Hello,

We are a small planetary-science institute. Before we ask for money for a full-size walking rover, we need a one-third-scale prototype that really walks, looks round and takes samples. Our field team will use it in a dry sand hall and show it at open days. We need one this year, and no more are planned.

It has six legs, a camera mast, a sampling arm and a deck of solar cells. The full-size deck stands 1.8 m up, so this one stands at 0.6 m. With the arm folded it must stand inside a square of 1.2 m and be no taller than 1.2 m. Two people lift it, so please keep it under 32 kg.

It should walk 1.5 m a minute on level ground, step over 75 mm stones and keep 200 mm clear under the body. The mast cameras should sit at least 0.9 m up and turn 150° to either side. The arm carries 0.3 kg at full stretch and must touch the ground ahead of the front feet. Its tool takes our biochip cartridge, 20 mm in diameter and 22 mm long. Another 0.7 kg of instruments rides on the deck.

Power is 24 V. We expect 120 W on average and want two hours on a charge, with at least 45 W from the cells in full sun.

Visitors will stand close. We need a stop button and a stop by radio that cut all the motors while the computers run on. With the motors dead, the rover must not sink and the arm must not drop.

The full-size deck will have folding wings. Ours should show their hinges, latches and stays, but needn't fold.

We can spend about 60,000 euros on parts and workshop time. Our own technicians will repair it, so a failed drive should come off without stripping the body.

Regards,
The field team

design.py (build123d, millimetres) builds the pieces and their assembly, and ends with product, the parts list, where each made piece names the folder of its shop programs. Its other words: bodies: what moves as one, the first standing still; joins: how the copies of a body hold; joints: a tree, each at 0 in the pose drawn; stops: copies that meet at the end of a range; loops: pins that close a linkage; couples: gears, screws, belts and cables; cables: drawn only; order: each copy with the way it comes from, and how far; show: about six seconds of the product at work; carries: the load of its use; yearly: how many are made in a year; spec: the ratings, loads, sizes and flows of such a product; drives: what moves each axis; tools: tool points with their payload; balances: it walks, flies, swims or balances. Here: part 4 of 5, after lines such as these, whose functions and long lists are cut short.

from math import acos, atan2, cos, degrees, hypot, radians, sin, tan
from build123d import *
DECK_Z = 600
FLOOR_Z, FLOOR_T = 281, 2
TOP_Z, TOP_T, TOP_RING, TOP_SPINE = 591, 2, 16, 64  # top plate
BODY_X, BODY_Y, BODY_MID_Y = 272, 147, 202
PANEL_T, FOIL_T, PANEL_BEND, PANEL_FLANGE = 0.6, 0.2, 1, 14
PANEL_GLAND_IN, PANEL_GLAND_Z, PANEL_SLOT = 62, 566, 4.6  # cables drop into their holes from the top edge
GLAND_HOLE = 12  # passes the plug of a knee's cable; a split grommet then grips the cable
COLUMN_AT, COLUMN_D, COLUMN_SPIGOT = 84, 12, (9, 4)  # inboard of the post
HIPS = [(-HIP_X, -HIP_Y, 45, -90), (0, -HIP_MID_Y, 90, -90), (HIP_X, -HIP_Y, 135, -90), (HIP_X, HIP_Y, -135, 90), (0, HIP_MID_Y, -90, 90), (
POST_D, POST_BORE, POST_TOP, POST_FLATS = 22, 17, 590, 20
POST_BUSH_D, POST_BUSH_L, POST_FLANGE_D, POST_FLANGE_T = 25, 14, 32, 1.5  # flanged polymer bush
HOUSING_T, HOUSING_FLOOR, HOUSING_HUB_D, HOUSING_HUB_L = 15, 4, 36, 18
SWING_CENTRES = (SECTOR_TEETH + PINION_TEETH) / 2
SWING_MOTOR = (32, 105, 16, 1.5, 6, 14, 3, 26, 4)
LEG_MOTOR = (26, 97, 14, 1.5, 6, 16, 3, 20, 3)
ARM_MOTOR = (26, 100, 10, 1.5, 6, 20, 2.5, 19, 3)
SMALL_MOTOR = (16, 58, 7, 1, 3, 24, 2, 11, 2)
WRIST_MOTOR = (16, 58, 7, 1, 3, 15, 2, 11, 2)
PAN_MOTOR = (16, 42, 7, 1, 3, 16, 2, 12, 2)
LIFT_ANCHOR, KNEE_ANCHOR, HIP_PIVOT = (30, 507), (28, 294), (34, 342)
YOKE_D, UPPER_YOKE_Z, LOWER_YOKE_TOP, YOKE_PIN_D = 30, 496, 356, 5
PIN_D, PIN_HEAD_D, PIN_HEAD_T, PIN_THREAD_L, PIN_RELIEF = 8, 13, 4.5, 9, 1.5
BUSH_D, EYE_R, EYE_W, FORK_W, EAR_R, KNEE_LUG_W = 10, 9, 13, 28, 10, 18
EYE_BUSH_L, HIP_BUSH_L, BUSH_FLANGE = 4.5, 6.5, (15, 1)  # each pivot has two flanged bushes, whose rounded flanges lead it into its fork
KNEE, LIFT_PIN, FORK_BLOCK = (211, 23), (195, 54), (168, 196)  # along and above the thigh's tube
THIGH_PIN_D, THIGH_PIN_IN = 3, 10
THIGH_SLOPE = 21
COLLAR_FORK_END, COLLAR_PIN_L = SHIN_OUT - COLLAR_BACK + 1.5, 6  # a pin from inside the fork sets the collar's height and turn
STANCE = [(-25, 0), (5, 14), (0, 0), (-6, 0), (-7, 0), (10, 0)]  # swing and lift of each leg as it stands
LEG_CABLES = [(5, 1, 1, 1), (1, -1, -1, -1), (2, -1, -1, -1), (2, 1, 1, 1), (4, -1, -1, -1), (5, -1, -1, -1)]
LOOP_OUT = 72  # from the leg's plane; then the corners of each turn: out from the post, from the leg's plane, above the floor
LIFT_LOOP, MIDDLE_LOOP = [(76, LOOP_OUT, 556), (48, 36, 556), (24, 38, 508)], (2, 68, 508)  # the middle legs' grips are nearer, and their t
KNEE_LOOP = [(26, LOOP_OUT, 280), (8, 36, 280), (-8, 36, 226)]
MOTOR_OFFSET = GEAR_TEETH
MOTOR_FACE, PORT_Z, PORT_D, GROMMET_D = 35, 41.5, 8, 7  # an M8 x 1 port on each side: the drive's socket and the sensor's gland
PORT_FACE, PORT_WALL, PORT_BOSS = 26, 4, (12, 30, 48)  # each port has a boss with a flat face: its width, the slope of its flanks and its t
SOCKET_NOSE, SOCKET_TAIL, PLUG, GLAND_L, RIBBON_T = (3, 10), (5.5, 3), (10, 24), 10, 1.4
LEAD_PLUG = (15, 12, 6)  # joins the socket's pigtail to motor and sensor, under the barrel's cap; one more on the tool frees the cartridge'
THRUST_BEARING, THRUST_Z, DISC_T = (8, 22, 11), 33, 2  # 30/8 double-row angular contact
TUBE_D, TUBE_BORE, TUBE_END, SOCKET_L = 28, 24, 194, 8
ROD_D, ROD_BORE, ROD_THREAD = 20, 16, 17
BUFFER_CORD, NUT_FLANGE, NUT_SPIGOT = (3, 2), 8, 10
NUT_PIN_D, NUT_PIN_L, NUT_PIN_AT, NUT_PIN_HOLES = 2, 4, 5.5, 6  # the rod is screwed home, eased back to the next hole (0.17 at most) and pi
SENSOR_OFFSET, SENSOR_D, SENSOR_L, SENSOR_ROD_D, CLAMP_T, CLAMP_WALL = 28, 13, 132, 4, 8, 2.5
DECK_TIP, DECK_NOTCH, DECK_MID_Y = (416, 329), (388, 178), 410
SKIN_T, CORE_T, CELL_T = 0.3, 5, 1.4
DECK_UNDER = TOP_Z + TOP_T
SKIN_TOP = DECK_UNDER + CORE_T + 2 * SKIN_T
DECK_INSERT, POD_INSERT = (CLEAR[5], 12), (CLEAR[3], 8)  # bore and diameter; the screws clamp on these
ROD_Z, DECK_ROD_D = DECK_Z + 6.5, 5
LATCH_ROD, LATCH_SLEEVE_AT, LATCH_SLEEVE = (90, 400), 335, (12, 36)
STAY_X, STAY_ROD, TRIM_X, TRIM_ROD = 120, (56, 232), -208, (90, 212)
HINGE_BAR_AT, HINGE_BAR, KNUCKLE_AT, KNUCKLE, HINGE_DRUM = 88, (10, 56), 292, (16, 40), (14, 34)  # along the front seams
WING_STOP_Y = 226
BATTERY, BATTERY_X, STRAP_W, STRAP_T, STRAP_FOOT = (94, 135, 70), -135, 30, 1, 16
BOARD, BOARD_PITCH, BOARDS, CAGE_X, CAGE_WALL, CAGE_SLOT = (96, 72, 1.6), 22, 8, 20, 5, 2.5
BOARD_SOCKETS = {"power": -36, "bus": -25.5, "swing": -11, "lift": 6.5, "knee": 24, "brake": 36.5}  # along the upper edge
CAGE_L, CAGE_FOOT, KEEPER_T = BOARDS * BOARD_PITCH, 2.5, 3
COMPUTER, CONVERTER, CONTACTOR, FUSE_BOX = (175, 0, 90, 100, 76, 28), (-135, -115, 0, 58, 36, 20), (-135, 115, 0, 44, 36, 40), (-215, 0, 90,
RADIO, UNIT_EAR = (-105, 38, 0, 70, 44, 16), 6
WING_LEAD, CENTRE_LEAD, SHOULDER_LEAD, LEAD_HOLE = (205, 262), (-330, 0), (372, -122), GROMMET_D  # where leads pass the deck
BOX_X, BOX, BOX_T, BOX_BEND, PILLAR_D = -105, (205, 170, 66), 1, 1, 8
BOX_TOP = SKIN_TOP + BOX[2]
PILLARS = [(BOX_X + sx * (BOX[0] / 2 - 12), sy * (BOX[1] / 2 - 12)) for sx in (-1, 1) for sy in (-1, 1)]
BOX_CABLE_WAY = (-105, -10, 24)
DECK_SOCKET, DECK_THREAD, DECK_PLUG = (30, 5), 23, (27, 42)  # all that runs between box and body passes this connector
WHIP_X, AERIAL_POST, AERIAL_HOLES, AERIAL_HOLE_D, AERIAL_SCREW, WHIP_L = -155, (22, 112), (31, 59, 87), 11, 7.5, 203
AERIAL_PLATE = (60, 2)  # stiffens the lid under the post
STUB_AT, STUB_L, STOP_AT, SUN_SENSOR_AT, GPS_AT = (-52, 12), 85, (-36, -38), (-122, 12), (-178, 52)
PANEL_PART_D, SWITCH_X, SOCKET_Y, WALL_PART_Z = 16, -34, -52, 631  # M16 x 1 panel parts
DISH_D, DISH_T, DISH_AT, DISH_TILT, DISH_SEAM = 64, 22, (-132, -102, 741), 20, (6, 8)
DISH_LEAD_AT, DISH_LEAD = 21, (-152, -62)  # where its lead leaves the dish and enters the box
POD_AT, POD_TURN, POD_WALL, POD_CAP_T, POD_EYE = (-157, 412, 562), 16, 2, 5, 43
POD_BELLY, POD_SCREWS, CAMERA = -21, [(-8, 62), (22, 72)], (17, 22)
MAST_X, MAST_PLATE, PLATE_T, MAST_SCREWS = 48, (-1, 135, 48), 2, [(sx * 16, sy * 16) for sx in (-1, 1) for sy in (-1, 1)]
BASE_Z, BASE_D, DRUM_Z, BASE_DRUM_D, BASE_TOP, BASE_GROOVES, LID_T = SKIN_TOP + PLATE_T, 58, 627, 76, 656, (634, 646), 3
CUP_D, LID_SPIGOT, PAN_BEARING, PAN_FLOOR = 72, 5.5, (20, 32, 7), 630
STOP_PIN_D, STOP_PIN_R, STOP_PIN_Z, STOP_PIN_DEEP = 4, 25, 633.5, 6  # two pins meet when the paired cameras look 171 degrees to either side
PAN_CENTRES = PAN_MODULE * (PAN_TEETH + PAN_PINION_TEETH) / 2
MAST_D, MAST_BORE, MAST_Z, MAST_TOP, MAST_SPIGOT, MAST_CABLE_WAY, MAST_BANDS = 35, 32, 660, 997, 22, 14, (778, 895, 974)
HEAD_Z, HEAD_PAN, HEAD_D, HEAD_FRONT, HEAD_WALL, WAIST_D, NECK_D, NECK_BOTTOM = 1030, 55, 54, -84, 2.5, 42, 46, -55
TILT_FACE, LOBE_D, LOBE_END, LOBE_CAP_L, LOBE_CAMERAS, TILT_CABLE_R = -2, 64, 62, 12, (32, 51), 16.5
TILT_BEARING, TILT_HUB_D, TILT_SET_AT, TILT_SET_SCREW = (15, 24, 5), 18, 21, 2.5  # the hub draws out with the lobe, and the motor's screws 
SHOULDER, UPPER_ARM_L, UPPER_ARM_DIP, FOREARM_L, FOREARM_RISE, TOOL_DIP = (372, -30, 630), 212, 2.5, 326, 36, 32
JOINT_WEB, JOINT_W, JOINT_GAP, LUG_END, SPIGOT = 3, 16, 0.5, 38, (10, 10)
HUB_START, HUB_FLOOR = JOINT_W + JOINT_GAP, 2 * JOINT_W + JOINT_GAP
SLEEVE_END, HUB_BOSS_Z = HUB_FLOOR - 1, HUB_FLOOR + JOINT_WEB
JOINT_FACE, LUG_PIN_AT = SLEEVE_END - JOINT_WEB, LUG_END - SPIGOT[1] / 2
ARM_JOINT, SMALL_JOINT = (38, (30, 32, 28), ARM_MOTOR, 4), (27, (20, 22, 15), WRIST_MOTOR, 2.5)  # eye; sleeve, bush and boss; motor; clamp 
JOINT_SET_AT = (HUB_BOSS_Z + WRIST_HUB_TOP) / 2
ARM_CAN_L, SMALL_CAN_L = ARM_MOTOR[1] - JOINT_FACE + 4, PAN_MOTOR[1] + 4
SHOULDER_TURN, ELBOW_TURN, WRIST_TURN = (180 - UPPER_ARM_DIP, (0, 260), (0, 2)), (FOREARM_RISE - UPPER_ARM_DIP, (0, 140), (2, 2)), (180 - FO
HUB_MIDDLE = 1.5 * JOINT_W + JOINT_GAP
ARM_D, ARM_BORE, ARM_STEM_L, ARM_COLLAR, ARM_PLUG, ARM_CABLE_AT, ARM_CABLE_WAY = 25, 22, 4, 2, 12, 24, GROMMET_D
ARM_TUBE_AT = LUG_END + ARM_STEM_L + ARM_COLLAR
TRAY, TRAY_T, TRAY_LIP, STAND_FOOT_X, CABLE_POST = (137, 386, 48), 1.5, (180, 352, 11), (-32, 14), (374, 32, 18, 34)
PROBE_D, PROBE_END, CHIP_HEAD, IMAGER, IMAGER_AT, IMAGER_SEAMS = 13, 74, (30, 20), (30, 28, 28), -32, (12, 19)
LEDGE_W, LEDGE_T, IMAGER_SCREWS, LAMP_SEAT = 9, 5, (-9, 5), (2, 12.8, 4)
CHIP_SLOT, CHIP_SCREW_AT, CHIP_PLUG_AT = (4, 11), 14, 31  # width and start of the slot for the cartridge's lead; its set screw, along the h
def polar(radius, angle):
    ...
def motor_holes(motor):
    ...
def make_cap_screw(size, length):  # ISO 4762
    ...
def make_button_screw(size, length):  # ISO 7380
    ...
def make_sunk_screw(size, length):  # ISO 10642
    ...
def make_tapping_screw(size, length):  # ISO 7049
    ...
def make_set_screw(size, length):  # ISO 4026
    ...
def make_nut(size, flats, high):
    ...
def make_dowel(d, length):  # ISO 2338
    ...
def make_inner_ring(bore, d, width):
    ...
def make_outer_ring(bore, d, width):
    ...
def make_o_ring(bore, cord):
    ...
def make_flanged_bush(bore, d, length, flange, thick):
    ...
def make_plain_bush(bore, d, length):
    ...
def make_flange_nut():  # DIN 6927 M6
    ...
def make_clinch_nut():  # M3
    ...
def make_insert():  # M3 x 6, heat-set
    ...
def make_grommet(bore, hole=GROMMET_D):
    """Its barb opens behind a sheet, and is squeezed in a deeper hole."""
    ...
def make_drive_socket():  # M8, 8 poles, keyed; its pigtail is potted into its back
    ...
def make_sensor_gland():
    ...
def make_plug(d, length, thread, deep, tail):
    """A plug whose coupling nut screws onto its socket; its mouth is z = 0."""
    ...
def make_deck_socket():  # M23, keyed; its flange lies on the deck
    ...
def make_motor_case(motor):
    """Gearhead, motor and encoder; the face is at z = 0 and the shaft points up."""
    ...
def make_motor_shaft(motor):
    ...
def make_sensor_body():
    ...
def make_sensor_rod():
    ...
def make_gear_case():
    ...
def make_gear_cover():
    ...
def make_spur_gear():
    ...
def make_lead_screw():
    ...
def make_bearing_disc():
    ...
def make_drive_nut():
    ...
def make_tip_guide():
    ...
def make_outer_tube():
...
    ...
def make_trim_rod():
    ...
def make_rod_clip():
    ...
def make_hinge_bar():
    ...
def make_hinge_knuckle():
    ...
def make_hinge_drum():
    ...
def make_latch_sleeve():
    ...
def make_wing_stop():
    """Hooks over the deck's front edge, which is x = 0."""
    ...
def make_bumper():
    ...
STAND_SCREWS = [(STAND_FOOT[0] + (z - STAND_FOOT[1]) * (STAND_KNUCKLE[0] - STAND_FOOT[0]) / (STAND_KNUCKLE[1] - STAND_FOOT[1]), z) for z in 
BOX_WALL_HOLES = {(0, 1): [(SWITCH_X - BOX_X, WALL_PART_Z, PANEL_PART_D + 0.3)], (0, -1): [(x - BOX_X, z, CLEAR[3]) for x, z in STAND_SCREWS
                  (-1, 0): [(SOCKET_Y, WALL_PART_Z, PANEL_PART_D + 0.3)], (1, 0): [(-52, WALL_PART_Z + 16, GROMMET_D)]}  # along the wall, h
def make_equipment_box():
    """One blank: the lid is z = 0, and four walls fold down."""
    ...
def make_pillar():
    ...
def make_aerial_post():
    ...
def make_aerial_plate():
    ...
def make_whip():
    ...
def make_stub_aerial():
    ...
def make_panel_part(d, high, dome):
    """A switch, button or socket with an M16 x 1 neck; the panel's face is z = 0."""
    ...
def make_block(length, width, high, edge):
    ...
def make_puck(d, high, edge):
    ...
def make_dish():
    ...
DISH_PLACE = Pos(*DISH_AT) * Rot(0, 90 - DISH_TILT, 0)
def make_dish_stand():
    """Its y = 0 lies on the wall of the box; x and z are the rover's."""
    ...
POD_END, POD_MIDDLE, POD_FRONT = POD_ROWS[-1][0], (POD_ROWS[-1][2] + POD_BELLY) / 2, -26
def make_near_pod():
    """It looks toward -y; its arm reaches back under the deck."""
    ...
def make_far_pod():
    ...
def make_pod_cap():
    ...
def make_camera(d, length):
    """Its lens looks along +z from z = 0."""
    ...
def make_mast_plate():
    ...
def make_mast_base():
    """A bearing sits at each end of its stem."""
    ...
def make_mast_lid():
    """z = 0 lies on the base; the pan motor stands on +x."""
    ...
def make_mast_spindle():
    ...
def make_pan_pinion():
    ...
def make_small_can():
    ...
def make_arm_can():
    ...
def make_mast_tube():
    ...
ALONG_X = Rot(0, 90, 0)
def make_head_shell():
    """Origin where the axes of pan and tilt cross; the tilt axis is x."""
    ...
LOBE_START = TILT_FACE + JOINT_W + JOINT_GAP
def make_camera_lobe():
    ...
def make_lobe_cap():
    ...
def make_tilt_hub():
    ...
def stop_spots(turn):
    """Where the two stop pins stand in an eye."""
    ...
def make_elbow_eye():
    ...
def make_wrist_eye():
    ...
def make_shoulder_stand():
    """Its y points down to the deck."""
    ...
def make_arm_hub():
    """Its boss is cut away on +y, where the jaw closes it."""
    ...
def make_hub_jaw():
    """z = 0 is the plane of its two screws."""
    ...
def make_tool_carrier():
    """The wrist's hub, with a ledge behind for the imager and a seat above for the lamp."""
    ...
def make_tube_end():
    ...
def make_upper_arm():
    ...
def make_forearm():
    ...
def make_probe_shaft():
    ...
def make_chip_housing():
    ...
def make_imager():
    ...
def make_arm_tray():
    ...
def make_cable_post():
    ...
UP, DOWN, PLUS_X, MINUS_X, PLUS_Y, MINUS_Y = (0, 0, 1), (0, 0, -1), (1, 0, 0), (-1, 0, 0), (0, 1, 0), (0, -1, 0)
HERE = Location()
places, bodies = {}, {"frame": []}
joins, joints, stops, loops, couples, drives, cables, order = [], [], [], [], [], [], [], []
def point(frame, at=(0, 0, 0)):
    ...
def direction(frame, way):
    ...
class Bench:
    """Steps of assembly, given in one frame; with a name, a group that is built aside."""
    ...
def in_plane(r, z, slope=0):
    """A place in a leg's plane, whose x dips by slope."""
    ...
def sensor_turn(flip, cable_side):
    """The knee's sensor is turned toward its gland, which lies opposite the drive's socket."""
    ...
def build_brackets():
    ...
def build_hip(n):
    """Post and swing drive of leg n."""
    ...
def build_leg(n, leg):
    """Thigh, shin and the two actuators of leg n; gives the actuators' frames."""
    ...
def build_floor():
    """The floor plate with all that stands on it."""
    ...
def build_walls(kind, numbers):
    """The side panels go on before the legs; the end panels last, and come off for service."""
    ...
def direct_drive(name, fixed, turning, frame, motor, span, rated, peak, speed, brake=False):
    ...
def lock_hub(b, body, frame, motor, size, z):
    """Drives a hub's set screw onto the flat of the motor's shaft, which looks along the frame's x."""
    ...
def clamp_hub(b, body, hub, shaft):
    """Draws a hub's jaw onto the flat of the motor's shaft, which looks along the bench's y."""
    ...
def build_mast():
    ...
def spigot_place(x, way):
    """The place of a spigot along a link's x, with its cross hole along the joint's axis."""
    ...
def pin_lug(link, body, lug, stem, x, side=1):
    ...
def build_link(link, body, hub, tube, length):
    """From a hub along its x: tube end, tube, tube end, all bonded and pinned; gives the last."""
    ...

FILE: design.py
def build_arm():
    b, stem = Bench(HERE, name="arm"), None
    # Shoulder and elbow: 7.5 mN m, 1526:1 and 55% give 6 N m, the peak at 0.4 A. Wrist: 2 mN m, 560:1 and 50% give 0.5 N m, the peak at 0.2 A.
    stages = (("shoulder", ARM_JOINT, SHOULDER_TURN, "frame", "upper arm", SHOULDER_EYE, "Shoulder stand", "Arm hub", (6, 8, 10, True)),
              ("elbow", ARM_JOINT, ELBOW_TURN, "upper arm", "forearm", ELBOW_EYE, "Elbow eye", "Arm hub", (6, 8, 10, True)),
              ("wrist", SMALL_JOINT, WRIST_TURN, "forearm", "tool", WRIST_EYE, "Wrist eye", "Tool carrier", (0.5, 0.7, 20)))
    for name, kind, turn, fixed, turning, frame, eye_piece, hub_piece, rating in stages:
        size, cover, way = ("Arm", "Arm can", 90) if kind is ARM_JOINT else ("Wrist", "Small can", -90)
        j, hub_frame, motor = Bench(frame, b.steps), frame * Rot(0, 0, turn[0]), kind[2]
        eye = j.put(eye_piece, fixed, HERE, MINUS_X if stem else None)
        if stem:
            pin_lug(Bench(frame * Pos(0, 0, JOINT_W / 2), b.steps), fixed, eye, stem, LUG_PIN_AT, -1)
        joins.extend([pin, eye, "press"] for pin in j.screw("Stop arm", fixed, [(x, y, 0) for x, y in stop_spots(turn)], UP))
        parts = j.gearmotor(size, fixed, turning, Pos(0, 0, JOINT_FACE), turn[0] + way, DOWN, 60)
        j.screw(f"Motor screw M{motor[6]}", fixed, [(x, y, SLEEVE_END) for x, y in motor_holes(motor)], UP)
        joins.append([j.put(cover, fixed, HERE, DOWN, 80), parts[0], "glue"])
        h = Bench(hub_frame, name=f"{name} hub")
        hub = h.put(hub_piece, turning)
        joins.append([h.put(f"{size} bush", turning, Pos(0, 0, HUB_START), DOWN), hub, "press"])
        b.fit(h, direction(frame, UP), 30)
        if kind is ARM_JOINT:
            clamp_hub(Bench(hub_frame, b.steps), turning, hub, parts[1])
        else:
            lock_hub(b, turning, hub_frame * Rot(0, 0, way), motor, kind[3], JOINT_SET_AT)
        direct_drive(name, fixed, turning, frame, parts, turn[1], *rating)
        if name != "wrist":
            stem = build_link(Bench(hub_frame * Pos(0, 0, HUB_MIDDLE), b.steps), turning, hub, turning.capitalize(), UPPER_ARM_L if name == "shoulder" else FOREARM_L)

    t = Bench(TOOL, b.steps)
    shaft = t.put("Probe shaft", "tool", spigot_place(LUG_END, PLUS_X), PLUS_X)
    pin_lug(t, "tool", hub, shaft, LUG_PIN_AT)
    housing = t.put("Chip housing", "tool", Pos(PROBE_END, 0, 0) * ALONG_X, PLUS_X)
    chip = t.screw("Biochip", "tool", [(PROBE_END + 8, 0, 0)], PLUS_X)[0]
    t.screw("Chip screw", "tool", [(PROBE_END + CHIP_SCREW_AT, -14, 0)], MINUS_Y)  # its tip rests on the cartridge
    t.put("Imager", "tool", Pos(IMAGER_AT, 0, (JOINT_W + IMAGER[1]) / 2 - LEDGE_W) * Rot(-90, 0, 0), PLUS_Y)
    t.screw("Cap screw M3x10", "tool", [(IMAGER_AT + x, -LEDGE_T, (JOINT_W - LEDGE_W) / 2) for x in IMAGER_SCREWS], MINUS_Y, 15)
    lamp = t.put("Lamp", "tool", Pos(*LAMP_SEAT) * Rot(-90, 0, 0), PLUS_Y)
    plug = t.put("Lead plug", "tool", Pos(CHIP_PLUG_AT, JOINT_W / 2, 0) * Rot(-90, 0, 0) * Rot(0, 0, 90), PLUS_Y)  # on adhesive tape
    joins.extend([[housing, shaft, "glue"], [lamp, hub, "glue"], [plug, hub, "glue"]])
    return b

def build_box():
    b, inside = Bench(HERE, name="equipment box"), BOX_TOP - BOX_T
    box = b.put("Equipment box", "frame", Pos(BOX_X, 0, BOX_TOP))
    b.put("Aerial post", "frame", Pos(WHIP_X, 0, BOX_TOP), UP)
    b.put("Aerial plate", "frame", Pos(WHIP_X, 0, inside - AERIAL_PLATE[1]), DOWN)
    b.screw("Button screw M3x10", "frame", [(WHIP_X + s * AERIAL_SCREW, s * AERIAL_SCREW, inside - AERIAL_PLATE[1]) for s in (-1, 1)], DOWN)
    b.put("Whip aerial", "frame", Pos(WHIP_X, 0, BOX_TOP + AERIAL_POST[1]), UP)
    b.put("Stub aerial", "frame", Pos(*STUB_AT, BOX_TOP), UP)
    b.screw("Screw lock nut", "frame", [(*STUB_AT, inside)], DOWN)
    for name, at, way in (("Stop button", (*STOP_AT, BOX_TOP), UP), ("Main switch", (SWITCH_X, BOX[1] / 2, WALL_PART_Z), PLUS_Y), ("Charging socket", (BOX_X - BOX[0] / 2, SOCKET_Y, WALL_PART_Z), MINUS_X)):
        b.screw(name, "frame", [at], way, 30)
        b.screw("Panel nut", "frame", [tuple(p - BOX_T * w for p, w in zip(at, way))], tuple(-w for w in way), 26)
    for name, at in (("Sun sensor", SUN_SENSOR_AT), ("Navigation aerial", GPS_AT)):
        joins.append([b.put(name, "frame", Pos(*at, BOX_TOP), UP), box, "glue"])
    (y, z, _), = BOX_WALL_HOLES[1, 0]
    for at, way in (((*DISH_LEAD, BOX_TOP), UP), ((BOX_X + BOX[0] / 2, y, z), PLUS_X)):
        joins.append([b.screw("Grommet", "frame", [at], way, 10)[0], box, "press"])
    s = Bench(Pos(0, -BOX[1] / 2), name="dish stand")
    stand = s.put("Dish stand", "frame")
    joins.extend([insert, stand, "press"] for insert in s.screw("Threaded insert", "frame", [(x, 0, z) for x, z in STAND_SCREWS], PLUS_Y, 10))  # melted in
    b.fit(s, MINUS_Y, 20)
    b.screw("Button screw M3x6", "frame", [(x, BOX_T - BOX[1] / 2, z) for x, z in STAND_SCREWS], PLUS_Y, 15)
    d = Bench(DISH_PLACE, b.steps)
    dish = d.put("Dish", "frame", HERE, UP)
    d.screw("Tapping screw 2.9x9.5", "frame", [(0, 0, 2)], UP)
    joins.append([d.screw("Grommet", "frame", [(0, DISH_LEAD_AT, 2)], UP)[0], dish, "press"])
    joins.append([d.put("Patch aerial", "frame", Pos(0, 0, DISH_T - 4), UP), dish, "glue"])
    b.put("Pillar", "frame", [Pos(x, y, SKIN_TOP) for x, y in PILLARS], DOWN, 70)
    b.screw("Button screw M4x10", "frame", [(x, y, BOX_TOP) for x, y in PILLARS], UP)
    return b


def build_pod(place, side):
    b = Bench(place, name=f"pod {side}")
    pod = b.put("Near pod" if side < 0 else "Far pod", "frame")
    joins.extend([camera, pod, "glue"] for camera in b.screw("Camera", "frame", [(x, -side * POD_FRONT, 1) for x in (-POD_EYE, POD_EYE)], (0, side, 0), 30))
    for end in (-1, 1):
        b.put("Pod cap", "frame", Pos(end * POD_END, 0, POD_MIDDLE) * Rot(0, end * 90, 0) * Rot(0, 0, 90), (end, 0, 0))
        b.screw("Tapping screw 2.9x13", "frame", [(end * (POD_END + POD_CAP_T), 0, POD_MIDDLE)], (end, 0, 0))
    return b


def build_deck():
    """The deck is built aside with all that it carries, and screwed onto the six hip housings."""
    b = Bench(HERE, name="deck")
    lower = b.put("Deck skin", "frame", Pos(0, 0, DECK_UNDER))
    core = b.put("Deck core", "frame", Pos(0, 0, DECK_UNDER + SKIN_T), UP)
    for piece, size in (("Deck insert", DECK_INSERT), ("Pod insert", POD_INSERT)):
        joins.extend([insert, core, "glue"] for insert in b.put(piece, "frame", [Pos(x, y, DECK_UNDER + SKIN_T) for x, y in INSERTS[size]], UP))  # potted
    upper = b.put("Deck skin", "frame", Pos(0, 0, SKIN_TOP - SKIN_T), UP)
    centre = b.put("Centre cells", "frame", Pos(0, 0, SKIN_TOP), UP)
    wings = {(sx, sy): b.put(f"{'Rear' if sx < 0 else 'Front'} {'near' if sy < 0 else 'far'} cells", "frame", Pos(0, 0, SKIN_TOP), UP) for sx in (-1, 1) for sy in (-1, 1)}
    joins.extend([[lower, core, "glue"], [core, upper, "glue"], *([cells, upper, "glue"] for cells in (centre, *wings.values()))])
    joins.extend([grommet, lower, "press"] for grommet in b.screw("Grommet", "frame", [(x, y, DECK_UNDER) for x, y, _ in LEAD_HOLES], DOWN))
    joins.append([b.screw("Grommet", "frame", [(*SHOULDER_LEAD, DECK_Z)], UP)[0], upper, "press"])

    for sy in (-1, 1):  # the wings don't fold: their hinges, latches and stays are bonded on
        for rod_piece, x, (start, end) in (("Latch rod", 0, LATCH_ROD), ("Stay rod", STAY_X, STAY_ROD), ("Trim rod", TRIM_X, TRIM_ROD)):
            r = Bench(Pos(x, 0, DECK_Z) * Rot(0, 0, sy * 90), name=f"{rod_piece} {sy}")
            rod = r.put(rod_piece, "frame", Pos(start, 0, ROD_Z - DECK_Z) * ALONG_X)
            if rod_piece == "Latch rod":
                joins.append([r.put("Latch sleeve", "frame", Pos(LATCH_SLEEVE_AT, 0, ROD_Z - DECK_Z) * ALONG_X, PLUS_X, 80), rod, "glue"])
            clips = [r.put("Rod clip", "frame", Pos(start + 2, 0) * Rot(0, 0, 180), MINUS_X), r.put("Rod clip", "frame", Pos(end - 2, 0), PLUS_X)]
            b.fit(r, UP, 20)
            joins.extend([[clips[0], centre, "glue"], *([clips[1], under, "glue"] for under in ((wings[-1, sy], wings[1, sy]) if x == 0 else (centre,))), *([clip, rod, "glue"] for clip in clips)])
        front = Pos(0, 0, DECK_Z) * seam(1, sy)
        joins.append([Bench(front, b.steps).put("Hinge bar", "frame", Pos(HINGE_BAR_AT, 0), UP), centre, "glue"])
        h = Bench(front * Pos(KNUCKLE_AT, 0), name=f"wing hinge {sy}")
        drum = h.put("Hinge drum", "frame", Pos(0, 0, KNUCKLE[0] / 2 + 0.5) * ALONG_X)
        for turn, way in ((0, PLUS_X), (180, MINUS_X)):
            knuckle = h.put("Hinge knuckle", "frame", Rot(0, 0, turn) * Pos((HINGE_DRUM[1] + KNUCKLE[1]) / 2, 0), way)
            joins.extend([[knuckle, drum, "glue"], [knuckle, centre, "glue"]])
        b.fit(h, UP, 20)
        edge = atan2(DECK_TIP[0] - DECK_NOTCH[0], DECK_TIP[1] - DECK_NOTCH[1])
        s = Bench(Pos(DECK_NOTCH[0] + (WING_STOP_Y - DECK_NOTCH[1]) * tan(edge), sy * WING_STOP_Y, DECK_Z) * Rot(0, 0, -sy * degrees(edge)), b.steps)
        stop = s.put("Wing stop", "frame", HERE, UP)
        joins.extend([[stop, wings[1, sy], "glue"], [s.screw("Bumper", "frame", [(7, 0, -9)], PLUS_X)[0], stop, "glue"]])

    t = Bench(HERE, name="top plate")
    plate = t.put("Top plate", "frame", Pos(0, 0, TOP_Z))
    joins.extend([nut, plate, "press"] for nut in t.screw("Clinch nut", "frame", [(x, y, DECK_UNDER) for x, y in TAB_SCREWS], UP, 10))
    b.fit(t, DOWN, 20)
    joins.append([b.put("Deck socket", "frame", Pos(*BOX_CABLE_WAY[:2], SKIN_TOP), UP), upper, "glue"])  # potted
    b.put("Mast plate", "frame", Pos(0, 0, SKIN_TOP), UP)
    tray = b.put("Arm tray", "frame", Pos(0, 0, SKIN_TOP), UP)
    post = b.put("Cable post", "frame", Pos(*CABLE_POST[:2], SKIN_TOP + TRAY_T), UP)
    joins.extend([[tray, upper, "glue"], [post, tray, "glue"], [b.screw("Grommet", "frame", [(*CABLE_POST[:2], SKIN_TOP + TRAY_T + CABLE_POST[3])], UP)[0], post, "press"]])
    joins.append([b.put("Radio", "frame", Pos(*RADIO[:2], SKIN_TOP), UP), upper, "glue"])
    b.fit(build_box(), UP, 80)
    b.screw("Button screw M4x16", "frame", [(x, y, DECK_UNDER) for x, y in PILLARS], DOWN)
    b.fit(build_mast(), UP, 30)
    b.screw("Button screw M4x20", "frame", [(MAST_X + x, y, TOP_Z) for x, y in MAST_SCREWS], DOWN)
    b.fit(build_arm(), UP, 40)
    b.screw("Button screw M4x20", "frame", [(x, y, TOP_Z) for x, y, _ in ARM_HOLES[:2]], DOWN)
    for place, side in zip(POD_PLACES, (-1, 1)):
        b.fit(build_pod(place, side), DOWN, 30)
    b.screw("Tapping screw 2.9x16", "frame", [(x, y, SKIN_TOP) for x, y in POD_HOLES], UP)
    top = Bench(HERE, order)
    top.fit(b, UP, 80)
    top.screw("Button screw M5x20", "frame", [(x, y, SKIN_TOP) for x, y in DECK_SCREWS], UP)
    top.screw("Deck plug", "frame", [(*BOX_CABLE_WAY[:2], TOP_Z - 2)], DOWN, 12)


BOARD_PLACES = [Plane((CAGE_X + board_x(k), 0, FLOOR_Z + FLOOR_T + CAGE_FOOT + BOARD[1] / 2), x_dir=PLUS_Y, z_dir=PLUS_X).location for k in range(BOARDS)]
MAST = Pos(MAST_X, 0)
HEAD = MAST * Pos(0, 0, HEAD_Z) * Rot(0, 0, HEAD_PAN)
SHOULDER_EYE = Pos(*SHOULDER) * Rot(-90, 0, 0)
SHOULDER_HUB = SHOULDER_EYE * Rot(0, 0, SHOULDER_TURN[0])
ELBOW_EYE = SHOULDER_HUB * Pos(UPPER_ARM_L, 0, HUB_MIDDLE + JOINT_W / 2) * Rot(0, 180, 0)
ELBOW_HUB = ELBOW_EYE * Rot(0, 0, ELBOW_TURN[0])
WRIST_EYE = ELBOW_HUB * Pos(FOREARM_L, 0, HUB_MIDDLE - JOINT_W / 2) * Rot(0, 0, 180)
WRIST_HUB = WRIST_EYE * Rot(0, 0, WRIST_TURN[0])
TOOL = WRIST_HUB * Pos(0, 0, HUB_MIDDLE)

build_floor()
build_brackets()
build_walls("Side", (0, 1, 3, 4))
HIP_FRAMES = [build_hip(n) for n in range(1, 7)]
ACTUATOR_FRAMES = [build_leg(n, HIP_FRAMES[n - 1][1]) for n in range(1, 7)]
build_deck()
build_walls("End", (2, 5))
Bench(HERE, order).screw("Button screw M3x5", "frame", [(x, y, TOP_Z - PANEL_T) for x, y in TAB_SCREWS], DOWN)


# ================================================================ cables
def cable(d, *stretches):
    """A cable along the corners of stretches (body, frame, corner, corner, ...), with a sweep at each corner."""
    corners = [(body, Vector(point(frame, at))) for body, frame, *points in stretches for at in points]
    legs = [b - a for (_, a), (_, b) in zip(corners, corners[1:])]
    wants = [0, *(tan(radians(a.get_angle(b)) / 2) for a, b in zip(legs, legs[1:])), 0]
    radii = [min(12 * d, leg.length / max(a + b, 0.01)) for leg, a, b in zip(legs, wants, wants[1:])]
    marks = [(*corners[0], legs[0])]
    for k, (body, at) in enumerate(corners[1:-1]):
        reach = min(radii[k], radii[k + 1]) * wants[k + 1]
        marks += [(body, at - legs[k].normalized() * reach, legs[k]), (body, at + legs[k + 1].normalized() * reach, legs[k + 1])]
    marks.append((*corners[-1], legs[-1]))
    marks = [mark for mark, before in zip(marks, [None] + marks) if not before or (mark[1] - before[1]).length > 0.3]
    cables.append({"d": d, "finish": "black rubber", "through": [[body, [round(v, 2) for v in at], [round(v, 3) for v in way.normalized()]] for body, at, way in marks]})


def fixed(*points, frame=HERE):
    return "frame", frame, *points


def to_board(board, socket, above):
    """Down into a socket on a board's upper edge."""
    y, top = BOARD_SOCKETS[socket], BOARD[1] / 2
    return fixed((y, top + above, BOARD[2] + 2.5), (y, top - 1, BOARD[2] + 2.5), frame=BOARD_PLACES[BOARD_ORDER.index(board)])


def to_unit(unit, along, above, across=0):
    """Down onto a terminal on top of a unit on the floor."""
    x, y, turn, _, _, high = unit
    return fixed((along, across, high + above), (along, across, high), frame=Pos(x, y, FLOOR_Z + FLOOR_T) * Rot(0, 0, turn))


def back(stretch):
    return *stretch[:2], *stretch[:1:-1]


def through_wall(wall, grommet, outside=30, inside=45):
    """Inward through the first (-1), middle (0) or last (1) grommet of a wall."""
    place, length = WALLS[wall]
    x = grommet * (length / 2 - PANEL_GLAND_IN)
    return fixed(*((x, y, PANEL_GLAND_Z) for y in (-outside, -5, 3, inside)), frame=place)


def through_deck(d, k, above, inside, below):
    """From the equipment box to the deck's socket, and from its plug on into the body, in the k-th of eight places."""
    x, y = (a + b for a, b in zip(BOX_CABLE_WAY, polar(7.8, 45 * k)))
    cable(d, *inside, fixed((x, y, SKIN_TOP + above), (x, y, SKIN_TOP + DECK_SOCKET[1])))
    cable(d, fixed((x, y, TOP_Z - 2 - DECK_PLUG[1]), (x, y, 520 - 8 * k)), below)


def wire_leg(n):
    wall, grommet, upper_side, lower_side = LEG_CABLES[n - 1]
    hip, leg = HIP_FRAMES[n - 1]
    lift, knee = ACTUATOR_FRAMES[n - 1]
    lift_case, knee_case, sensor_end = f"leg {n} lift cylinder", f"leg {n} knee cylinder", TUBE_END - SENSOR_L
    port = lambda side, *radii: [(MOTOR_OFFSET, side * y, PORT_Z) for y in radii]
    plug_end, post = PORT_FACE + SOCKET_NOSE[0] + 1 + PLUG[1], f"leg {n} post"
    loop = lambda side, corners: (post, leg, *((r, side * y, z) for r, y, z in corners))
    cable(4.5, (lift_case, lift, *port(upper_side, plug_end, LOOP_OUT)), loop(-upper_side, LIFT_LOOP if HIPS[n - 1][0] else [*LIFT_LOOP, MIDDLE_LOOP]), through_wall(wall, grommet, 34), to_board(n, "lift", 110))
    x, y = FLOOR_GLANDS[n - 1]
    cable(4.5, (knee_case, knee, *port(lower_side, plug_end, LOOP_OUT)), loop(lower_side, KNEE_LOOP), fixed((x, y, KNEE_LOOP[-1][2]), *((x, y, FLOOR_Z + z) for z in (-6, 26, 150))), to_board(n, "knee", 75))
    taped, motor_top, plug_side = (LEG_MOTOR[0] + RIBBON_T) / 2 + 0.1, MOTOR_FACE + LEG_MOTOR[1], LEAD_PLUG[1] / 2
    over = motor_top + LEAD_PLUG[2] - 1.5
    for case, frame, side, flip, wide in ((lift_case, lift, upper_side, False, 42 if HIPS[n - 1][0] else 80), (knee_case, knee, lower_side, True, 46)):
        x, y = plan_of(sensor_turn(flip, side), -SENSOR_OFFSET, 0)
        cable(2.5, (case, frame, (x, y, sensor_end), (x, y, sensor_end - 13), (x, -side * wide, sensor_end - 13), (MOTOR_OFFSET - 20, -side * 46, PORT_Z), *port(-side, 46, PORT_FACE + GLAND_L, PORT_FACE - PORT_WALL)))
        # The socket's pigtail and the sensor's cores, whose sheath ends in the gland, turn in their pockets and are taped flat along the motor. They meet its lead in the plug behind it.
        for way, start in ((side, PORT_FACE - PORT_WALL - SOCKET_TAIL[1]), (-side, PORT_FACE - PORT_WALL)):
            cable(RIBBON_T, (case, frame, *port(way, start, taped), *((MOTOR_OFFSET, way * r, over) for r in (taped, plug_side))))
        cable(RIBBON_T, (case, frame, *((MOTOR_OFFSET + 4, -side * r, z) for r, z in ((plug_side + 4.5, motor_top), (plug_side + 4.5, over), (plug_side, over)))))
    motor_end = TOP_Z - HOUSING_T - SWING_MOTOR[1]
    cable(4, fixed((SWING_CENTRES, 0, motor_end), (SWING_CENTRES, 0, motor_end - 22), (COLUMN_AT + 8, -GLAND_SIDES[n - 1] * 24, motor_end - 24), frame=hip), to_board(n, "swing", 90))


def wire_body():
    battery = (BATTERY_X, 0, 90, BATTERY[1], *BATTERY[::2])
    cable(6, back(to_unit(battery, 50, 30)), to_unit(FUSE_BOX, 30, 72))
    for along, other, end in ((18, CONTACTOR, -10), (6, CONTACTOR, 10)):  # to the contactor, and back to the ways
        cable(6, back(to_unit(FUSE_BOX, along, 90 + end, -10)), to_unit(other, end, 78 + end))
    cable(4, back(to_unit(FUSE_BOX, -30, 95, -10)), to_unit(battery, -50, 53))  # from the fuses of socket and cells to the battery
    cable(4, back(to_unit(CONVERTER, 18, 45)), fixed((140, -95, 348)), to_unit(COMPUTER, -42, 37))
    for k, board in enumerate(BOARD_ORDER):
        cable(3, back(to_unit(FUSE_BOX, -32 + 5 * k, 80 + 3 * k, 10)), to_board(board, "power", 33 + 3 * k))
        cable(2.5, back(to_board(board, "bus", 16)), to_board(BOARD_ORDER[k + 1], "bus", 16) if k + 1 < BOARDS else to_unit(COMPUTER, -20, 63, 28))

    under_lid = lambda at, deep=0: (*at, BOX_TOP - (deep or BOX_T))
    on_radio = lambda x, y, above: fixed((x, y, RADIO[5] + above), (x, y, RADIO[5]), frame=Pos(*RADIO[:2], SKIN_TOP))
    switch = lambda x, z: fixed((SWITCH_X + x, BOX[1] / 2 - 24, WALL_PART_Z + z), (SWITCH_X + x, 10, WALL_PART_Z + z))
    through_deck(4, 0, 28, [switch(0, -3)], to_unit(FUSE_BOX, 30, 130, 10))
    through_deck(4, 6, 34, [switch(-3, 3)], to_unit(CONVERTER, -18, 110))
    cable(2.5, switch(3, 3), fixed((STOP_AT[0] + 3, -10, WALL_PART_Z - 10), under_lid((STOP_AT[0] + 3, STOP_AT[1]), 46), under_lid((STOP_AT[0] + 3, STOP_AT[1]), 24)))
    through_deck(4, 5, 28, [fixed((BOX_X - BOX[0] / 2 + 24, SOCKET_Y, WALL_PART_Z), (-150, SOCKET_Y, WALL_PART_Z))], to_unit(FUSE_BOX, -18, 120, -10))
    cable(2.5, fixed(under_lid(STOP_AT, 24), under_lid(STOP_AT, 40), (-62, 0, 636)), on_radio(28, -14, 22))
    through_deck(2.5, 1, 30, [back(on_radio(18, -14, 14))], to_unit(CONTACTOR, 0, 110, -12))
    through_deck(3, 2, 30, [back(on_radio(0, -14, 14))], to_unit(COMPUTER, 42, 150))
    for k, at in ((3, SUN_SENSOR_AT), (4, GPS_AT)):
        through_deck(2.5, k, 40, [fixed((*at, BOX_TOP), (*at, BOX_TOP - 24))], to_unit(COMPUTER, 42, 120 + 6 * k, 25 * (2 * k - 7)))
    cable(2.5, fixed((WHIP_X, 0, BOX_TOP + AERIAL_POST[1] - 8), (WHIP_X, 0, BOX_TOP - 20)), on_radio(-26, 8, 28))
    cable(2.5, fixed(under_lid(STUB_AT, 7), under_lid(STUB_AT, 24)), on_radio(26, 10, 24))
    cable(2.5, fixed(*((0, DISH_LEAD_AT, z) for z in (DISH_T - 4, 0, -16)), frame=DISH_PLACE), fixed(*((*DISH_LEAD, BOX_TOP + z) for z in (30, 0, -18))), on_radio(-12, 12, 30))

    for k, (x, y, _) in enumerate(LEAD_HOLES):
        if (x, y) != SHOULDER_LEAD:
            wall, grommet = {(-1, 0): (5, 0), (-1, -1): (0, -1), (1, -1): (1, 1), (1, 1): (3, -1), (-1, 1): (3, 1)}[(x > 0) - (x < 0), (y > 0) - (y < 0)]
            way = [(x, y, SKIN_TOP), (x, y, DECK_UNDER), (x, y, PANEL_GLAND_Z + 12), *([(0, 300, PANEL_GLAND_Z + 12)] if x < 0 < y else [])]
            cable(2.4, fixed(*way), through_wall(wall, grommet, 22), to_unit(FUSE_BOX, 4 * k - 14, 130 + 5 * k))
    for place, side, wall in zip(POD_PLACES, (-1, 1), (0, 4)):
        for eye in (-POD_EYE, POD_EYE):
            behind = POD_FRONT + CAMERA[1]
            cable(2.4, fixed(*((x, -side * y, z) for x, y, z in ((eye, behind, 1), (eye, behind + 14, 1), (10 + eye / 30, behind + 14, 2), (10 + eye / 30, behind + 24, 2), (10 + eye / 30, 60, 2))), frame=place), fixed((-75, side * 300, 548 + eye / 30)),
                  through_wall(wall, 1), to_unit(COMPUTER, side * 12 + eye / 10, 160, -25))


def wire_mast():
    top = BASE_TOP + LID_T + PAN_MOTOR[1]
    y, z, _ = BOX_WALL_HOLES[1, 0][0]
    pan = fixed((0, -PAN_CENTRES, top), (0, -PAN_CENTRES, top + 17), (-16, y + 8, top + 17), (-32, y, top - 10), (-32, y, z), frame=MAST)
    through_deck(3, 7, 34, [pan, fixed((BOX_X + BOX[0] / 2, y, z), (-60, y, z))], to_board("mast", "swing", 130))
    socket, tilt_end = MAST_TOP - HEAD_Z, TILT_FACE - SMALL_MOTOR[1]
    down = lambda k: fixed((*polar(3, 90 * k), PAN_FLOOR + 60), (*polar(3, 90 * k), 520), frame=MAST)
    neck = lambda x, y: [(x, y, -12.5), (x, y, -21), (x, y, socket - 30)]
    cable(2.4, ("mast", HEAD, (tilt_end + 3, 0, -SMALL_MOTOR[0] / 2 + 1.5), (tilt_end + 3, 0, -18), (-30, 0, -12.5), *neck(-11.5, 0)), down(0), to_board("mast", "lift", 130))
    cable(2.4, ("mast", HEAD, (HEAD_FRONT + CAMERA[1], -6, -13), (-30, -5, -12.5), *neck(-8.5, -2.6)), down(1), to_unit(COMPUTER, 22, 170))
    behind = LOBE_D / 2 - 0.5 - CAMERA[1]
    cable(2.4, ("camera lobe", HEAD, (LOBE_CAMERAS[0], behind, 0), (LOBE_CAMERAS[0], -12, 0), (LOBE_CAMERAS[0] + 17, -12, 0), (LOBE_CAMERAS[0] + 17, -8, TILT_CABLE_R + 2), (LOBE_CAMERAS[0], 0, TILT_CABLE_R), (LOBE_START, 0, TILT_CABLE_R)),
          ("mast", HEAD, (TILT_FACE - 2, 0, TILT_CABLE_R), (-26, 0, TILT_CABLE_R), (-30, 15, 5), (-24, 12, -13), *neck(-8.5, 2.6)), down(2), to_unit(COMPUTER, 0, 170))
    cable(2.4, ("camera lobe", HEAD, (LOBE_CAMERAS[1], behind, 0), (LOBE_CAMERAS[1], -5, 0), (LOBE_CAMERAS[0] - 2, -5, -2), (LOBE_CAMERAS[0] - 2, behind, -2)))


def wire_arm():
    arm_end, small_end = JOINT_FACE - ARM_MOTOR[1], JOINT_FACE - WRIST_MOTOR[1]
    cable(2.4, fixed((0, 0, arm_end), (0, 0, arm_end - 4), frame=SHOULDER_EYE), fixed(*((*SHOULDER_LEAD, z) for z in (SHOULDER[2], DECK_Z, DECK_UNDER, PANEL_GLAND_Z + 10)), (BODY_X + 5, -BODY_Y - 5, PANEL_GLAND_Z)), through_wall(1, 1), to_board("arm", "swing", 150))
    near, far = ARM_TUBE_AT + ARM_CABLE_AT, lambda length: length - ARM_TUBE_AT - ARM_CABLE_AT
    inside = lambda length, side: [(x, 0, side * z) for x, z in ((near, ARM_D / 2 - 1), (near, -3), (far(length), -3), (far(length), ARM_D / 2 - 1))]
    x, y, _, high = CABLE_POST
    upper, fore = SHOULDER_HUB * Pos(0, 0, HUB_MIDDLE), ELBOW_HUB * Pos(0, 0, HUB_MIDDLE)
    cable(2.4, back(to_board("arm", "swing", 40)), to_board("arm", "brake", 40))
    for end in (to_board("arm", "knee", 30), to_board("arm", "brake", 30), to_unit(COMPUTER, 10, 85, 28)):  # the cores of the wrist, the brake and the instruments part from the arm's cable at its plug
        cable(2.4, back(to_board("arm", "lift", 30)), end)
    cable(3.5, back(to_board("arm", "lift", 140)), back(through_wall(2, 0)), fixed(*((x, y, z) for z in (PANEL_GLAND_Z, TOP_Z, SKIN_TOP + high + 6, SKIN_TOP + high + 44)), (x - 26, y - 12, SKIN_TOP + high + 44)),
          ("upper arm", upper, (22, 0, 34), (near, 0, 34), *inside(UPPER_ARM_L, 1), (far(UPPER_ARM_L), 0, JOINT_W / 2 - arm_end + 20)), ("upper arm", ELBOW_EYE, (0, 0, arm_end - 20), (0, 0, arm_end - 4), (0, 0, arm_end)))
    cable(3, ("upper arm", ELBOW_EYE, (0, 0, arm_end), (0, 0, arm_end - 4), (0, 0, arm_end - 18), (24, 26, arm_end - 18)), ("forearm", fore, (near, 0, -42), *inside(FOREARM_L, -1), (far(FOREARM_L), 0, -26)),
          ("forearm", WRIST_EYE, (22, 0, -SMALL_CAN_L - 14), (0, 0, -SMALL_CAN_L - 14), (0, 0, small_end)))
    ring = CHIP_HEAD[0] / 2
    cable(2.4, ("forearm", WRIST_EYE, (0, 0, small_end), (0, 0, -SMALL_CAN_L - 9), (-24, 0, -SMALL_CAN_L - 9)), ("tool", TOOL, (14, 34, -24), (6, 32, 16), (IMAGER_AT + 28, 22, 16), (IMAGER_AT + IMAGER[0] / 2, 22, 16)))
    cable(2.4, ("tool", TOOL, (IMAGER_AT + IMAGER[0] / 2, 17, LAMP_SEAT[2]), (-8, 17, LAMP_SEAT[2])))
    half, middle = LEAD_PLUG[1] / 2, (JOINT_W + LEAD_PLUG[2]) / 2
    cable(2.4, ("tool", TOOL, (12, 17, LAMP_SEAT[2]), (16, 17, LAMP_SEAT[2]), (CHIP_PLUG_AT - half - 4, middle, LAMP_SEAT[2]), (CHIP_PLUG_AT - half, middle, LAMP_SEAT[2])))
    cable(2.4, ("tool", TOOL, (CHIP_PLUG_AT + half, middle, 0), (CHIP_PLUG_AT + half + 7, middle, 0), (PROBE_END - 14, ring + 9, 0), (PROBE_END + 11, ring + 9, 0), (PROBE_END + 11, ring, 0), (PROBE_END + 11, 10, 0)))


BOARD_ORDER = [1, 6, 2, 5, "mast", "arm", 3, 4]
for number in range(1, 7):
    wire_leg(number)
wire_body()
wire_mast()
wire_arm()


def lift_length(raised):
    x, _, z = (in_plane(*HIP_PIVOT, THIGH_SLOPE - raised) * Pos(LIFT_PIN[0], 0, LIFT_PIN[1])).position
    return hypot(x - LIFT_ANCHOR[0], z - LIFT_ANCHOR[1])


def stride(swinging, raised, ahead):
    """One tripod is raised by so many degrees and stands so far ahead; the other is down, and as far behind."""
    move = {}
    for n, ((_, y, *_), (swing, lifted)) in enumerate(zip(HIPS, STANCE), 1):
        up = raised if n in swinging else 0
        move[f"leg {n} swing"] = (ahead if n in swinging else -ahead) * (1 if y < 0 else -1) - swing
        move[f"leg {n} lift"] = round(lift_length(up) - lift_length(lifted), 1)
        move[f"leg {n} knee"] = round(KNEE_FOLLOWS * (up - lifted), 1)
    return move


ODD, EVEN, KNEE_FOLLOWS = (1, 3, 5), (2, 4, 6), -1.5  # mm of the knee's rod a degree of lift, which keeps the shin upright
show = [
    {"move": {**stride(EVEN, 16, 0), "mast pan": -40}, "seconds": 0.7},
    {"move": {**stride(EVEN, 0, 18), "mast pan": -90, "head tilt": -15}, "seconds": 0.8},
    {"move": {**stride(ODD, 16, 0), "mast pan": -140}, "seconds": 0.8},
    {"move": {**stride(ODD, 0, 18), "head tilt": -30, "shoulder": 40}, "seconds": 0.8},
    {"move": {**stride(EVEN, 16, 0), "shoulder": 110, "elbow": 50}, "seconds": 0.8},
    {"move": {**stride(EVEN, 0, 0), "shoulder": 165, "elbow": 85, "wrist": 30}, "seconds": 0.8},
    {"move": {"shoulder": 252, "elbow": 121, "wrist": 70}, "seconds": 1.3},
]


def copies(name, piece):
    return [place * piece for place in places[name]]


if __name__ == "__main__":
    assembly = Compound(children=[
        *copies("Gear case", make_gear_case()),  # Gear case
        *copies("Gear cover", make_gear_cover()),  # Gear cover
        *copies("Spur gear", make_spur_gear()),  # Spur gear
        *copies("Lead screw", make_lead_screw()),  # Lead screw
        *copies("Bearing disc", make_bearing_disc()),  # Bearing disc
        *copies("Drive nut", make_drive_nut()),  # Drive nut
        *copies("Tip guide", make_tip_guide()),  # Tip guide
        *copies("Outer tube", make_outer_tube()),  # Outer tube
        *copies("Rod guide", make_rod_guide()),  # Rod guide
        *copies("Rod", make_rod()),  # Rod
        *copies("Rod eye", make_rod_eye()),  # Rod eye
        *copies("Sensor tab", make_sensor_tab()),  # Sensor tab
        *copies("Sensor clamp", make_sensor_clamp()),  # Sensor clamp
        *copies("Motor barrel", make_motor_barrel()),  # Motor barrel
        *copies("Barrel cap", make_barrel_cap()),  # Barrel cap
        *copies("Hip bracket", make_hip_bracket()),  # Hip bracket
        *copies("Column", make_column()),  # Column
        *copies("Hip housing", make_hip_housing()),  # Hip housing
        *copies("Hip post", make_hip_post()),  # Hip post
        *copies("Upper yoke", make_upper_yoke()),  # Upper yoke
        *copies("Lower yoke", make_lower_yoke()),  # Lower yoke
        *copies("Thigh root", make_thigh_root()),  # Thigh root
        *copies("Thigh tube", make_thigh_tube()),  # Thigh tube
        *copies("Knee fork", make_knee_fork()),  # Knee fork
        *copies("Knee collar", make_knee_collar()),  # Knee collar
        *copies("Lower collar", make_lower_collar()),  # Lower collar
        *copies("Swing sector", make_swing_sector()),  # Swing sector
        *copies("Swing pinion", make_swing_pinion()),  # Swing pinion
        *copies("Hip pin", make_hip_pin()),  # Hip pin
        *copies("Fork pin", make_fork_pin()),  # Fork pin
        *copies("Shin", make_shin()),  # Shin
        *copies("Foot", make_foot()),  # Foot
        *copies("Sole", make_sole()),  # Sole
        *copies("Leg gearmotor", make_motor_case(LEG_MOTOR)),  # Leg gearmotor
        *copies("Leg gearmotor shaft", make_motor_shaft(LEG_MOTOR)),  # Leg gearmotor shaft
        *copies("Swing gearmotor", make_motor_case(SWING_MOTOR)),  # Swing gearmotor
        *copies("Swing gearmotor shaft", make_motor_shaft(SWING_MOTOR)),  # Swing gearmotor shaft
        *copies("Screw bearing outer ring", make_outer_ring(*THRUST_BEARING)),  # Screw bearing outer ring
        *copies("Screw bearing inner ring", make_inner_ring(*THRUST_BEARING)),  # Screw bearing inner ring
        *copies("Stroke sensor", make_sensor_body()),  # Stroke sensor
        *copies("Stroke sensor rod", make_sensor_rod()),  # Stroke sensor rod
        *copies("Eye bush", make_flanged_bush(PIN_D + 0.02, BUSH_D, EYE_BUSH_L, *BUSH_FLANGE)),  # Eye bush
        *copies("Hip bush", make_flanged_bush(PIN_D + 0.02, BUSH_D, HIP_BUSH_L, *BUSH_FLANGE)),  # Hip bush
        *copies("Post bush", make_flanged_bush(POST_D + 0.08, POST_BUSH_D, POST_BUSH_L, POST_FLANGE_D, POST_FLANGE_T)),  # Post bush
        *copies("Arm bush", make_plain_bush(ARM_JOINT[1][0] + 0.06, ARM_JOINT[1][1], JOINT_W)),  # Arm bush
        *copies("Wrist bush", make_plain_bush(SMALL_JOINT[1][0] + 0.06, SMALL_JOINT[1][1], JOINT_W)),  # Wrist bush
        *copies("Cable grip", make_grommet(4.4)),  # Cable grip
        *copies("Floor grip", make_grommet(4.4, GLAND_HOLE)),  # Floor grip
        *copies("Drive socket", make_drive_socket()),  # Drive socket

        *copies("Drive plug", make_plug(*PLUG, PORT_D, SOCKET_NOSE[1] - SOCKET_NOSE[0] - 1, 6)),  # Drive plug
        *copies("Sensor gland", make_sensor_gland()),  # Sensor gland
        *copies("Lead plug", make_block(*LEAD_PLUG, 0.5)),  # Lead plug
        *copies("Deck socket", make_deck_socket()),  # Deck socket
        *copies("Deck plug", make_plug(*DECK_PLUG, DECK_THREAD, 7, 22)),  # Deck plug
        *copies("Pinion steady", make_pinion_steady()),  # Pinion steady
        *copies("Nut pin", make_dowel(NUT_PIN_D, NUT_PIN_L)),  # Nut pin
        *copies("Collar pin", make_dowel(THIGH_PIN_D, COLLAR_PIN_L)),  # Collar pin
        *copies("Stop pin", make_dowel(STOP_PIN_D, 12)),  # Stop pin
        *copies("Stop arm", make_dowel(STOP_PIN_D, 20)),  # Stop arm
        *copies("Clinch nut", make_clinch_nut()),  # Clinch nut
        *copies("Threaded insert", make_insert()),  # Threaded insert
        *copies("Grommet", make_grommet(5)),  # Grommet
        *copies("Rear buffer", make_o_ring(16, BUFFER_CORD[0])),  # Rear buffer
        *copies("Front buffer", make_o_ring(10, BUFFER_CORD[1])),  # Front buffer
        *copies("Wiper", make_o_ring(ROD_D - 0.5, 1.5)),  # Wiper
        *copies("Motor screw M3", make_sunk_screw(3, 8)),  # Motor screw M3
        *copies("Motor screw M2.5", make_sunk_screw(2.5, 6)),  # Motor screw M2.5
        *copies("Motor screw M2", make_sunk_screw(2, 6)),  # Motor screw M2
        *copies("Set screw M3", make_set_screw(3, 4)),  # Set screw M3
        *copies("Screw lock nut", make_nut(6, 10, 3)),  # Screw lock nut
        *copies("Pin nut", make_flange_nut()),  # Pin nut
        *copies("Yoke pin", make_dowel(YOKE_PIN_D, FORK_W)),  # Yoke pin
        *copies("Tube pin", make_dowel(THIGH_PIN_D, FORK_W)),  # Tube pin
        *copies("Lug pin", make_dowel(THIGH_PIN_D, JOINT_W)),  # Lug pin
        *copies("Plug pin", make_dowel(THIGH_PIN_D, ARM_D - 1)),  # Plug pin
        *copies("Floor plate", make_floor_plate()),  # Floor plate
        *copies("Top plate", make_top_plate()),  # Top plate
        *copies("Side panel", make_side_panel()),  # Side panel
        *copies("End panel", make_end_panel()),  # End panel
        *copies("Side foil", make_side_foil()),  # Side foil
        *copies("End foil", make_end_foil()),  # End foil
        *copies("Battery strap", make_battery_strap()),  # Battery strap
        *copies("Chafe strip", make_chafe_strip()),  # Chafe strip
        *copies("Card cage", make_card_cage()),  # Card cage
        *copies("Board keeper", make_board_keeper()),  # Board keeper
        *copies("Deck skin", make_deck_skin()),  # Deck skin
        *copies("Deck core", make_deck_core()),  # Deck core
        *copies("Deck insert", make_deck_insert()),  # Deck insert
        *copies("Pod insert", make_pod_insert()),  # Pod insert
        *copies("Aerial plate", make_aerial_plate()),  # Aerial plate
        *copies("Latch rod", make_latch_rod()),  # Latch rod
        *copies("Stay rod", make_stay_rod()),  # Stay rod
        *copies("Trim rod", make_trim_rod()),  # Trim rod
        *copies("Rod clip", make_rod_clip()),  # Rod clip
        *copies("Hinge bar", make_hinge_bar()),  # Hinge bar
        *copies("Hinge knuckle", make_hinge_knuckle()),  # Hinge knuckle
        *copies("Hinge drum", make_hinge_drum()),  # Hinge drum
        *copies("Latch sleeve", make_latch_sleeve()),  # Latch sleeve
        *copies("Wing stop", make_wing_stop()),  # Wing stop
        *copies("Equipment box", make_equipment_box()),  # Equipment box
        *copies("Pillar", make_pillar()),  # Pillar
        *copies("Aerial post", make_aerial_post()),  # Aerial post
        *copies("Dish", make_dish()),  # Dish
        *copies("Dish stand", make_dish_stand()),  # Dish stand
        *copies("Near pod", make_near_pod()),  # Near pod
        *copies("Far pod", make_far_pod()),  # Far pod
        *copies("Pod cap", make_pod_cap()),  # Pod cap
        *copies("Mast plate", make_mast_plate()),  # Mast plate
        *copies("Mast spindle", make_mast_spindle()),  # Mast spindle
        *copies("Pan pinion", make_pan_pinion()),  # Pan pinion
        *copies("Small can", make_small_can()),  # Small can
        *copies("Arm can", make_arm_can()),  # Arm can
        *copies("Mast tube", make_mast_tube()),  # Mast tube
        *copies("Head shell", make_head_shell()),  # Head shell
        *copies("Camera lobe", make_camera_lobe()),  # Camera lobe
        *copies("Lobe cap", make_lobe_cap()),  # Lobe cap
        *copies("Tilt hub", make_tilt_hub()),  # Tilt hub
        *copies("Shoulder stand", make_shoulder_stand()),  # Shoulder stand
        *copies("Upper arm", make_upper_arm()),  # Upper arm
        *copies("Forearm", make_forearm()),  # Forearm
        *copies("Chip housing", make_chip_housing()),  # Chip housing
        *copies("Arm tray", make_arm_tray()),  # Arm tray
        *copies("Cable post", make_cable_post()),  # Cable post
        *copies("Drive board", make_drive_board()),  # Drive board
        *copies("Mast base", make_mast_base()),  # Mast base
        *copies("Mast lid", make_mast_lid()),  # Mast lid
        *copies("Elbow eye", make_elbow_eye()),  # Elbow eye
        *copies("Wrist eye", make_wrist_eye()),  # Wrist eye
        *copies("Arm hub", make_arm_hub()),  # Arm hub
        *copies("Hub jaw", make_hub_jaw()),  # Hub jaw
        *copies("Tool carrier", make_tool_carrier()),  # Tool carrier
        *copies("Tube end", make_tube_end()),  # Tube end
        *copies("Probe shaft", make_probe_shaft()),  # Probe shaft
        *copies("Arm gearmotor", make_motor_case(ARM_MOTOR)),  # Arm gearmotor
        *copies("Arm gearmotor shaft", make_motor_shaft(ARM_MOTOR)),  # Arm gearmotor shaft
        *copies("Pan gearmotor", make_motor_case(PAN_MOTOR)),  # Pan gearmotor
        *copies("Pan gearmotor shaft", make_motor_shaft(PAN_MOTOR)),  # Pan gearmotor shaft
        *copies("Small gearmotor", make_motor_case(SMALL_MOTOR)),  # Small gearmotor
        *copies("Small gearmotor shaft", make_motor_shaft(SMALL_MOTOR)),  # Small gearmotor shaft
        *copies("Wrist gearmotor", make_motor_case(WRIST_MOTOR)),  # Wrist gearmotor
        *copies("Wrist gearmotor shaft", make_motor_shaft(WRIST_MOTOR)),  # Wrist gearmotor shaft
        *copies("Pan bearing outer ring", make_outer_ring(*PAN_BEARING)),  # Pan bearing outer ring
        *copies("Pan bearing inner ring", make_inner_ring(*PAN_BEARING)),  # Pan bearing inner ring
        *copies("Small bearing outer ring", make_outer_ring(*TILT_BEARING)),  # Small bearing outer ring
        *copies("Small bearing inner ring", make_inner_ring(*TILT_BEARING)),  # Small bearing inner ring
        *copies("Centre cells", make_centre_cells()),  # Centre cells
        *copies("Rear near cells", make_wing_cells(-1, -1)),  # Rear near cells
        *copies("Rear far cells", make_wing_cells(-1, 1)),  # Rear far cells
        *copies("Front near cells", make_wing_cells(1, -1)),  # Front near cells
        *copies("Front far cells", make_wing_cells(1, 1)),  # Front far cells
        *copies("Battery", make_battery()),  # Battery
        *copies("Computer", make_flanged_unit(COMPUTER)),  # Computer
        *copies("Converter", make_flanged_unit(CONVERTER)),  # Converter
        *copies("Contactor", make_flanged_unit(CONTACTOR)),  # Contactor
        *copies("Fuse box", make_flanged_unit(FUSE_BOX)),  # Fuse box
        *copies("Radio", make_block(*RADIO[3:], 2)),  # Radio
        *copies("Whip aerial", make_whip()),  # Whip aerial
        *copies("Stub aerial", make_stub_aerial()),  # Stub aerial
        *copies("Stop button", make_panel_part(30, 20, 12)),  # Stop button
        *copies("Main switch", make_panel_part(22, 3, 1.5)),  # Main switch
        *copies("Charging socket", make_panel_part(28, 18, 2)),  # Charging socket
        *copies("Sun sensor", make_block(36, 28, 20, 4)),  # Sun sensor
        *copies("Navigation aerial", make_puck(26, 5, 1.5)),  # Navigation aerial
        *copies("Patch aerial", make_puck(DISH_D - 3.2, 4, 0.5)),  # Patch aerial
        *copies("Camera", make_camera(*CAMERA)),  # Camera
        *copies("Wide camera", make_camera(HEAD_D - 2 * HEAD_WALL - 0.3, CAMERA[1])),  # Wide camera
        *copies("Biochip", make_puck(20, 22, 3)),  # Biochip
        *copies("Imager", make_imager()),  # Imager
        *copies("Lamp", make_block(20, 14, 11, 3)),  # Lamp
        *copies("Bumper", make_bumper()),  # Bumper
        *copies("Mast band", make_o_ring(MAST_D - 1, 2.5)),  # Mast band
        *copies("Arm band", make_o_ring(ARM_D - 1, 2)),  # Arm band
        *copies("Panel nut", make_nut(16, 24, 8)),  # Panel nut
        *copies("Set screw M2.5x6", make_set_screw(2.5, 6)),  # Set screw M2.5x6
        *copies("Chip screw", make_set_screw(3, 4)),  # Chip screw
        *copies("Button screw M3x10", make_button_screw(3, 10)),  # Button screw M3x10
        *copies("Button screw M3x5", make_button_screw(3, 5)),  # Button screw M3x5
        *copies("Button screw M3x6", make_button_screw(3, 6)),  # Button screw M3x6
        *copies("Button screw M4x10", make_button_screw(4, 10)),  # Button screw M4x10
        *copies("Button screw M4x16", make_button_screw(4, 16)),  # Button screw M4x16
        *copies("Button screw M4x20", make_button_screw(4, 20)),  # Button screw M4x20
        *copies("Button screw M5x20", make_button_screw(5, 20)),  # Button screw M5x20
        *copies("Button screw M6x16", make_button_screw(6, 16)),  # Button screw M6x16
        *copies("Button screw M6x30", make_button_screw(6, 30)),  # Button screw M6x30
        *copies("Cap screw M2x6", make_cap_screw(2, 6)),  # Cap screw M2x6
        *copies("Cap screw M3x10", make_cap_screw(3, 10)),  # Cap screw M3x10
        *copies("Cap screw M3x16", make_cap_screw(3, 16)),  # Cap screw M3x16
        *copies("Cap screw M4x12", make_cap_screw(4, 12)),  # Cap screw M4x12
        *copies("Cap screw M4x16", make_cap_screw(4, 16)),  # Cap screw M4x16
        *copies("Cap screw M4x25", make_cap_screw(4, 25)),  # Cap screw M4x25
        *copies("Cap screw M6x16", make_cap_screw(6, 16)),  # Cap screw M6x16
        *copies("Sunk screw M3x25", make_sunk_screw(3, 25)),  # Sunk screw M3x25
        *copies("Sunk screw M3x6", make_sunk_screw(3, 6)),  # Sunk screw M3x6
        *copies("Tapping screw 2.9x13", make_tapping_screw(2.9, 13)),  # Tapping screw 2.9x13
        *copies("Tapping screw 2.9x16", make_tapping_screw(2.9, 16)),  # Tapping screw 2.9x16
        *copies("Tapping screw 2.9x9.5", make_tapping_screw(2.9, 9.5)),  # Tapping screw 2.9x9.5
    ])


# ================================================================ the product
ALU, HARD_ALU, SHEET, STAINLESS, ACETAL, NYLON = "aluminium 6061-T6", "aluminium 7075-T6", "aluminium 5052-H32", "stainless steel 303", "acetal (POM)", "PA12"
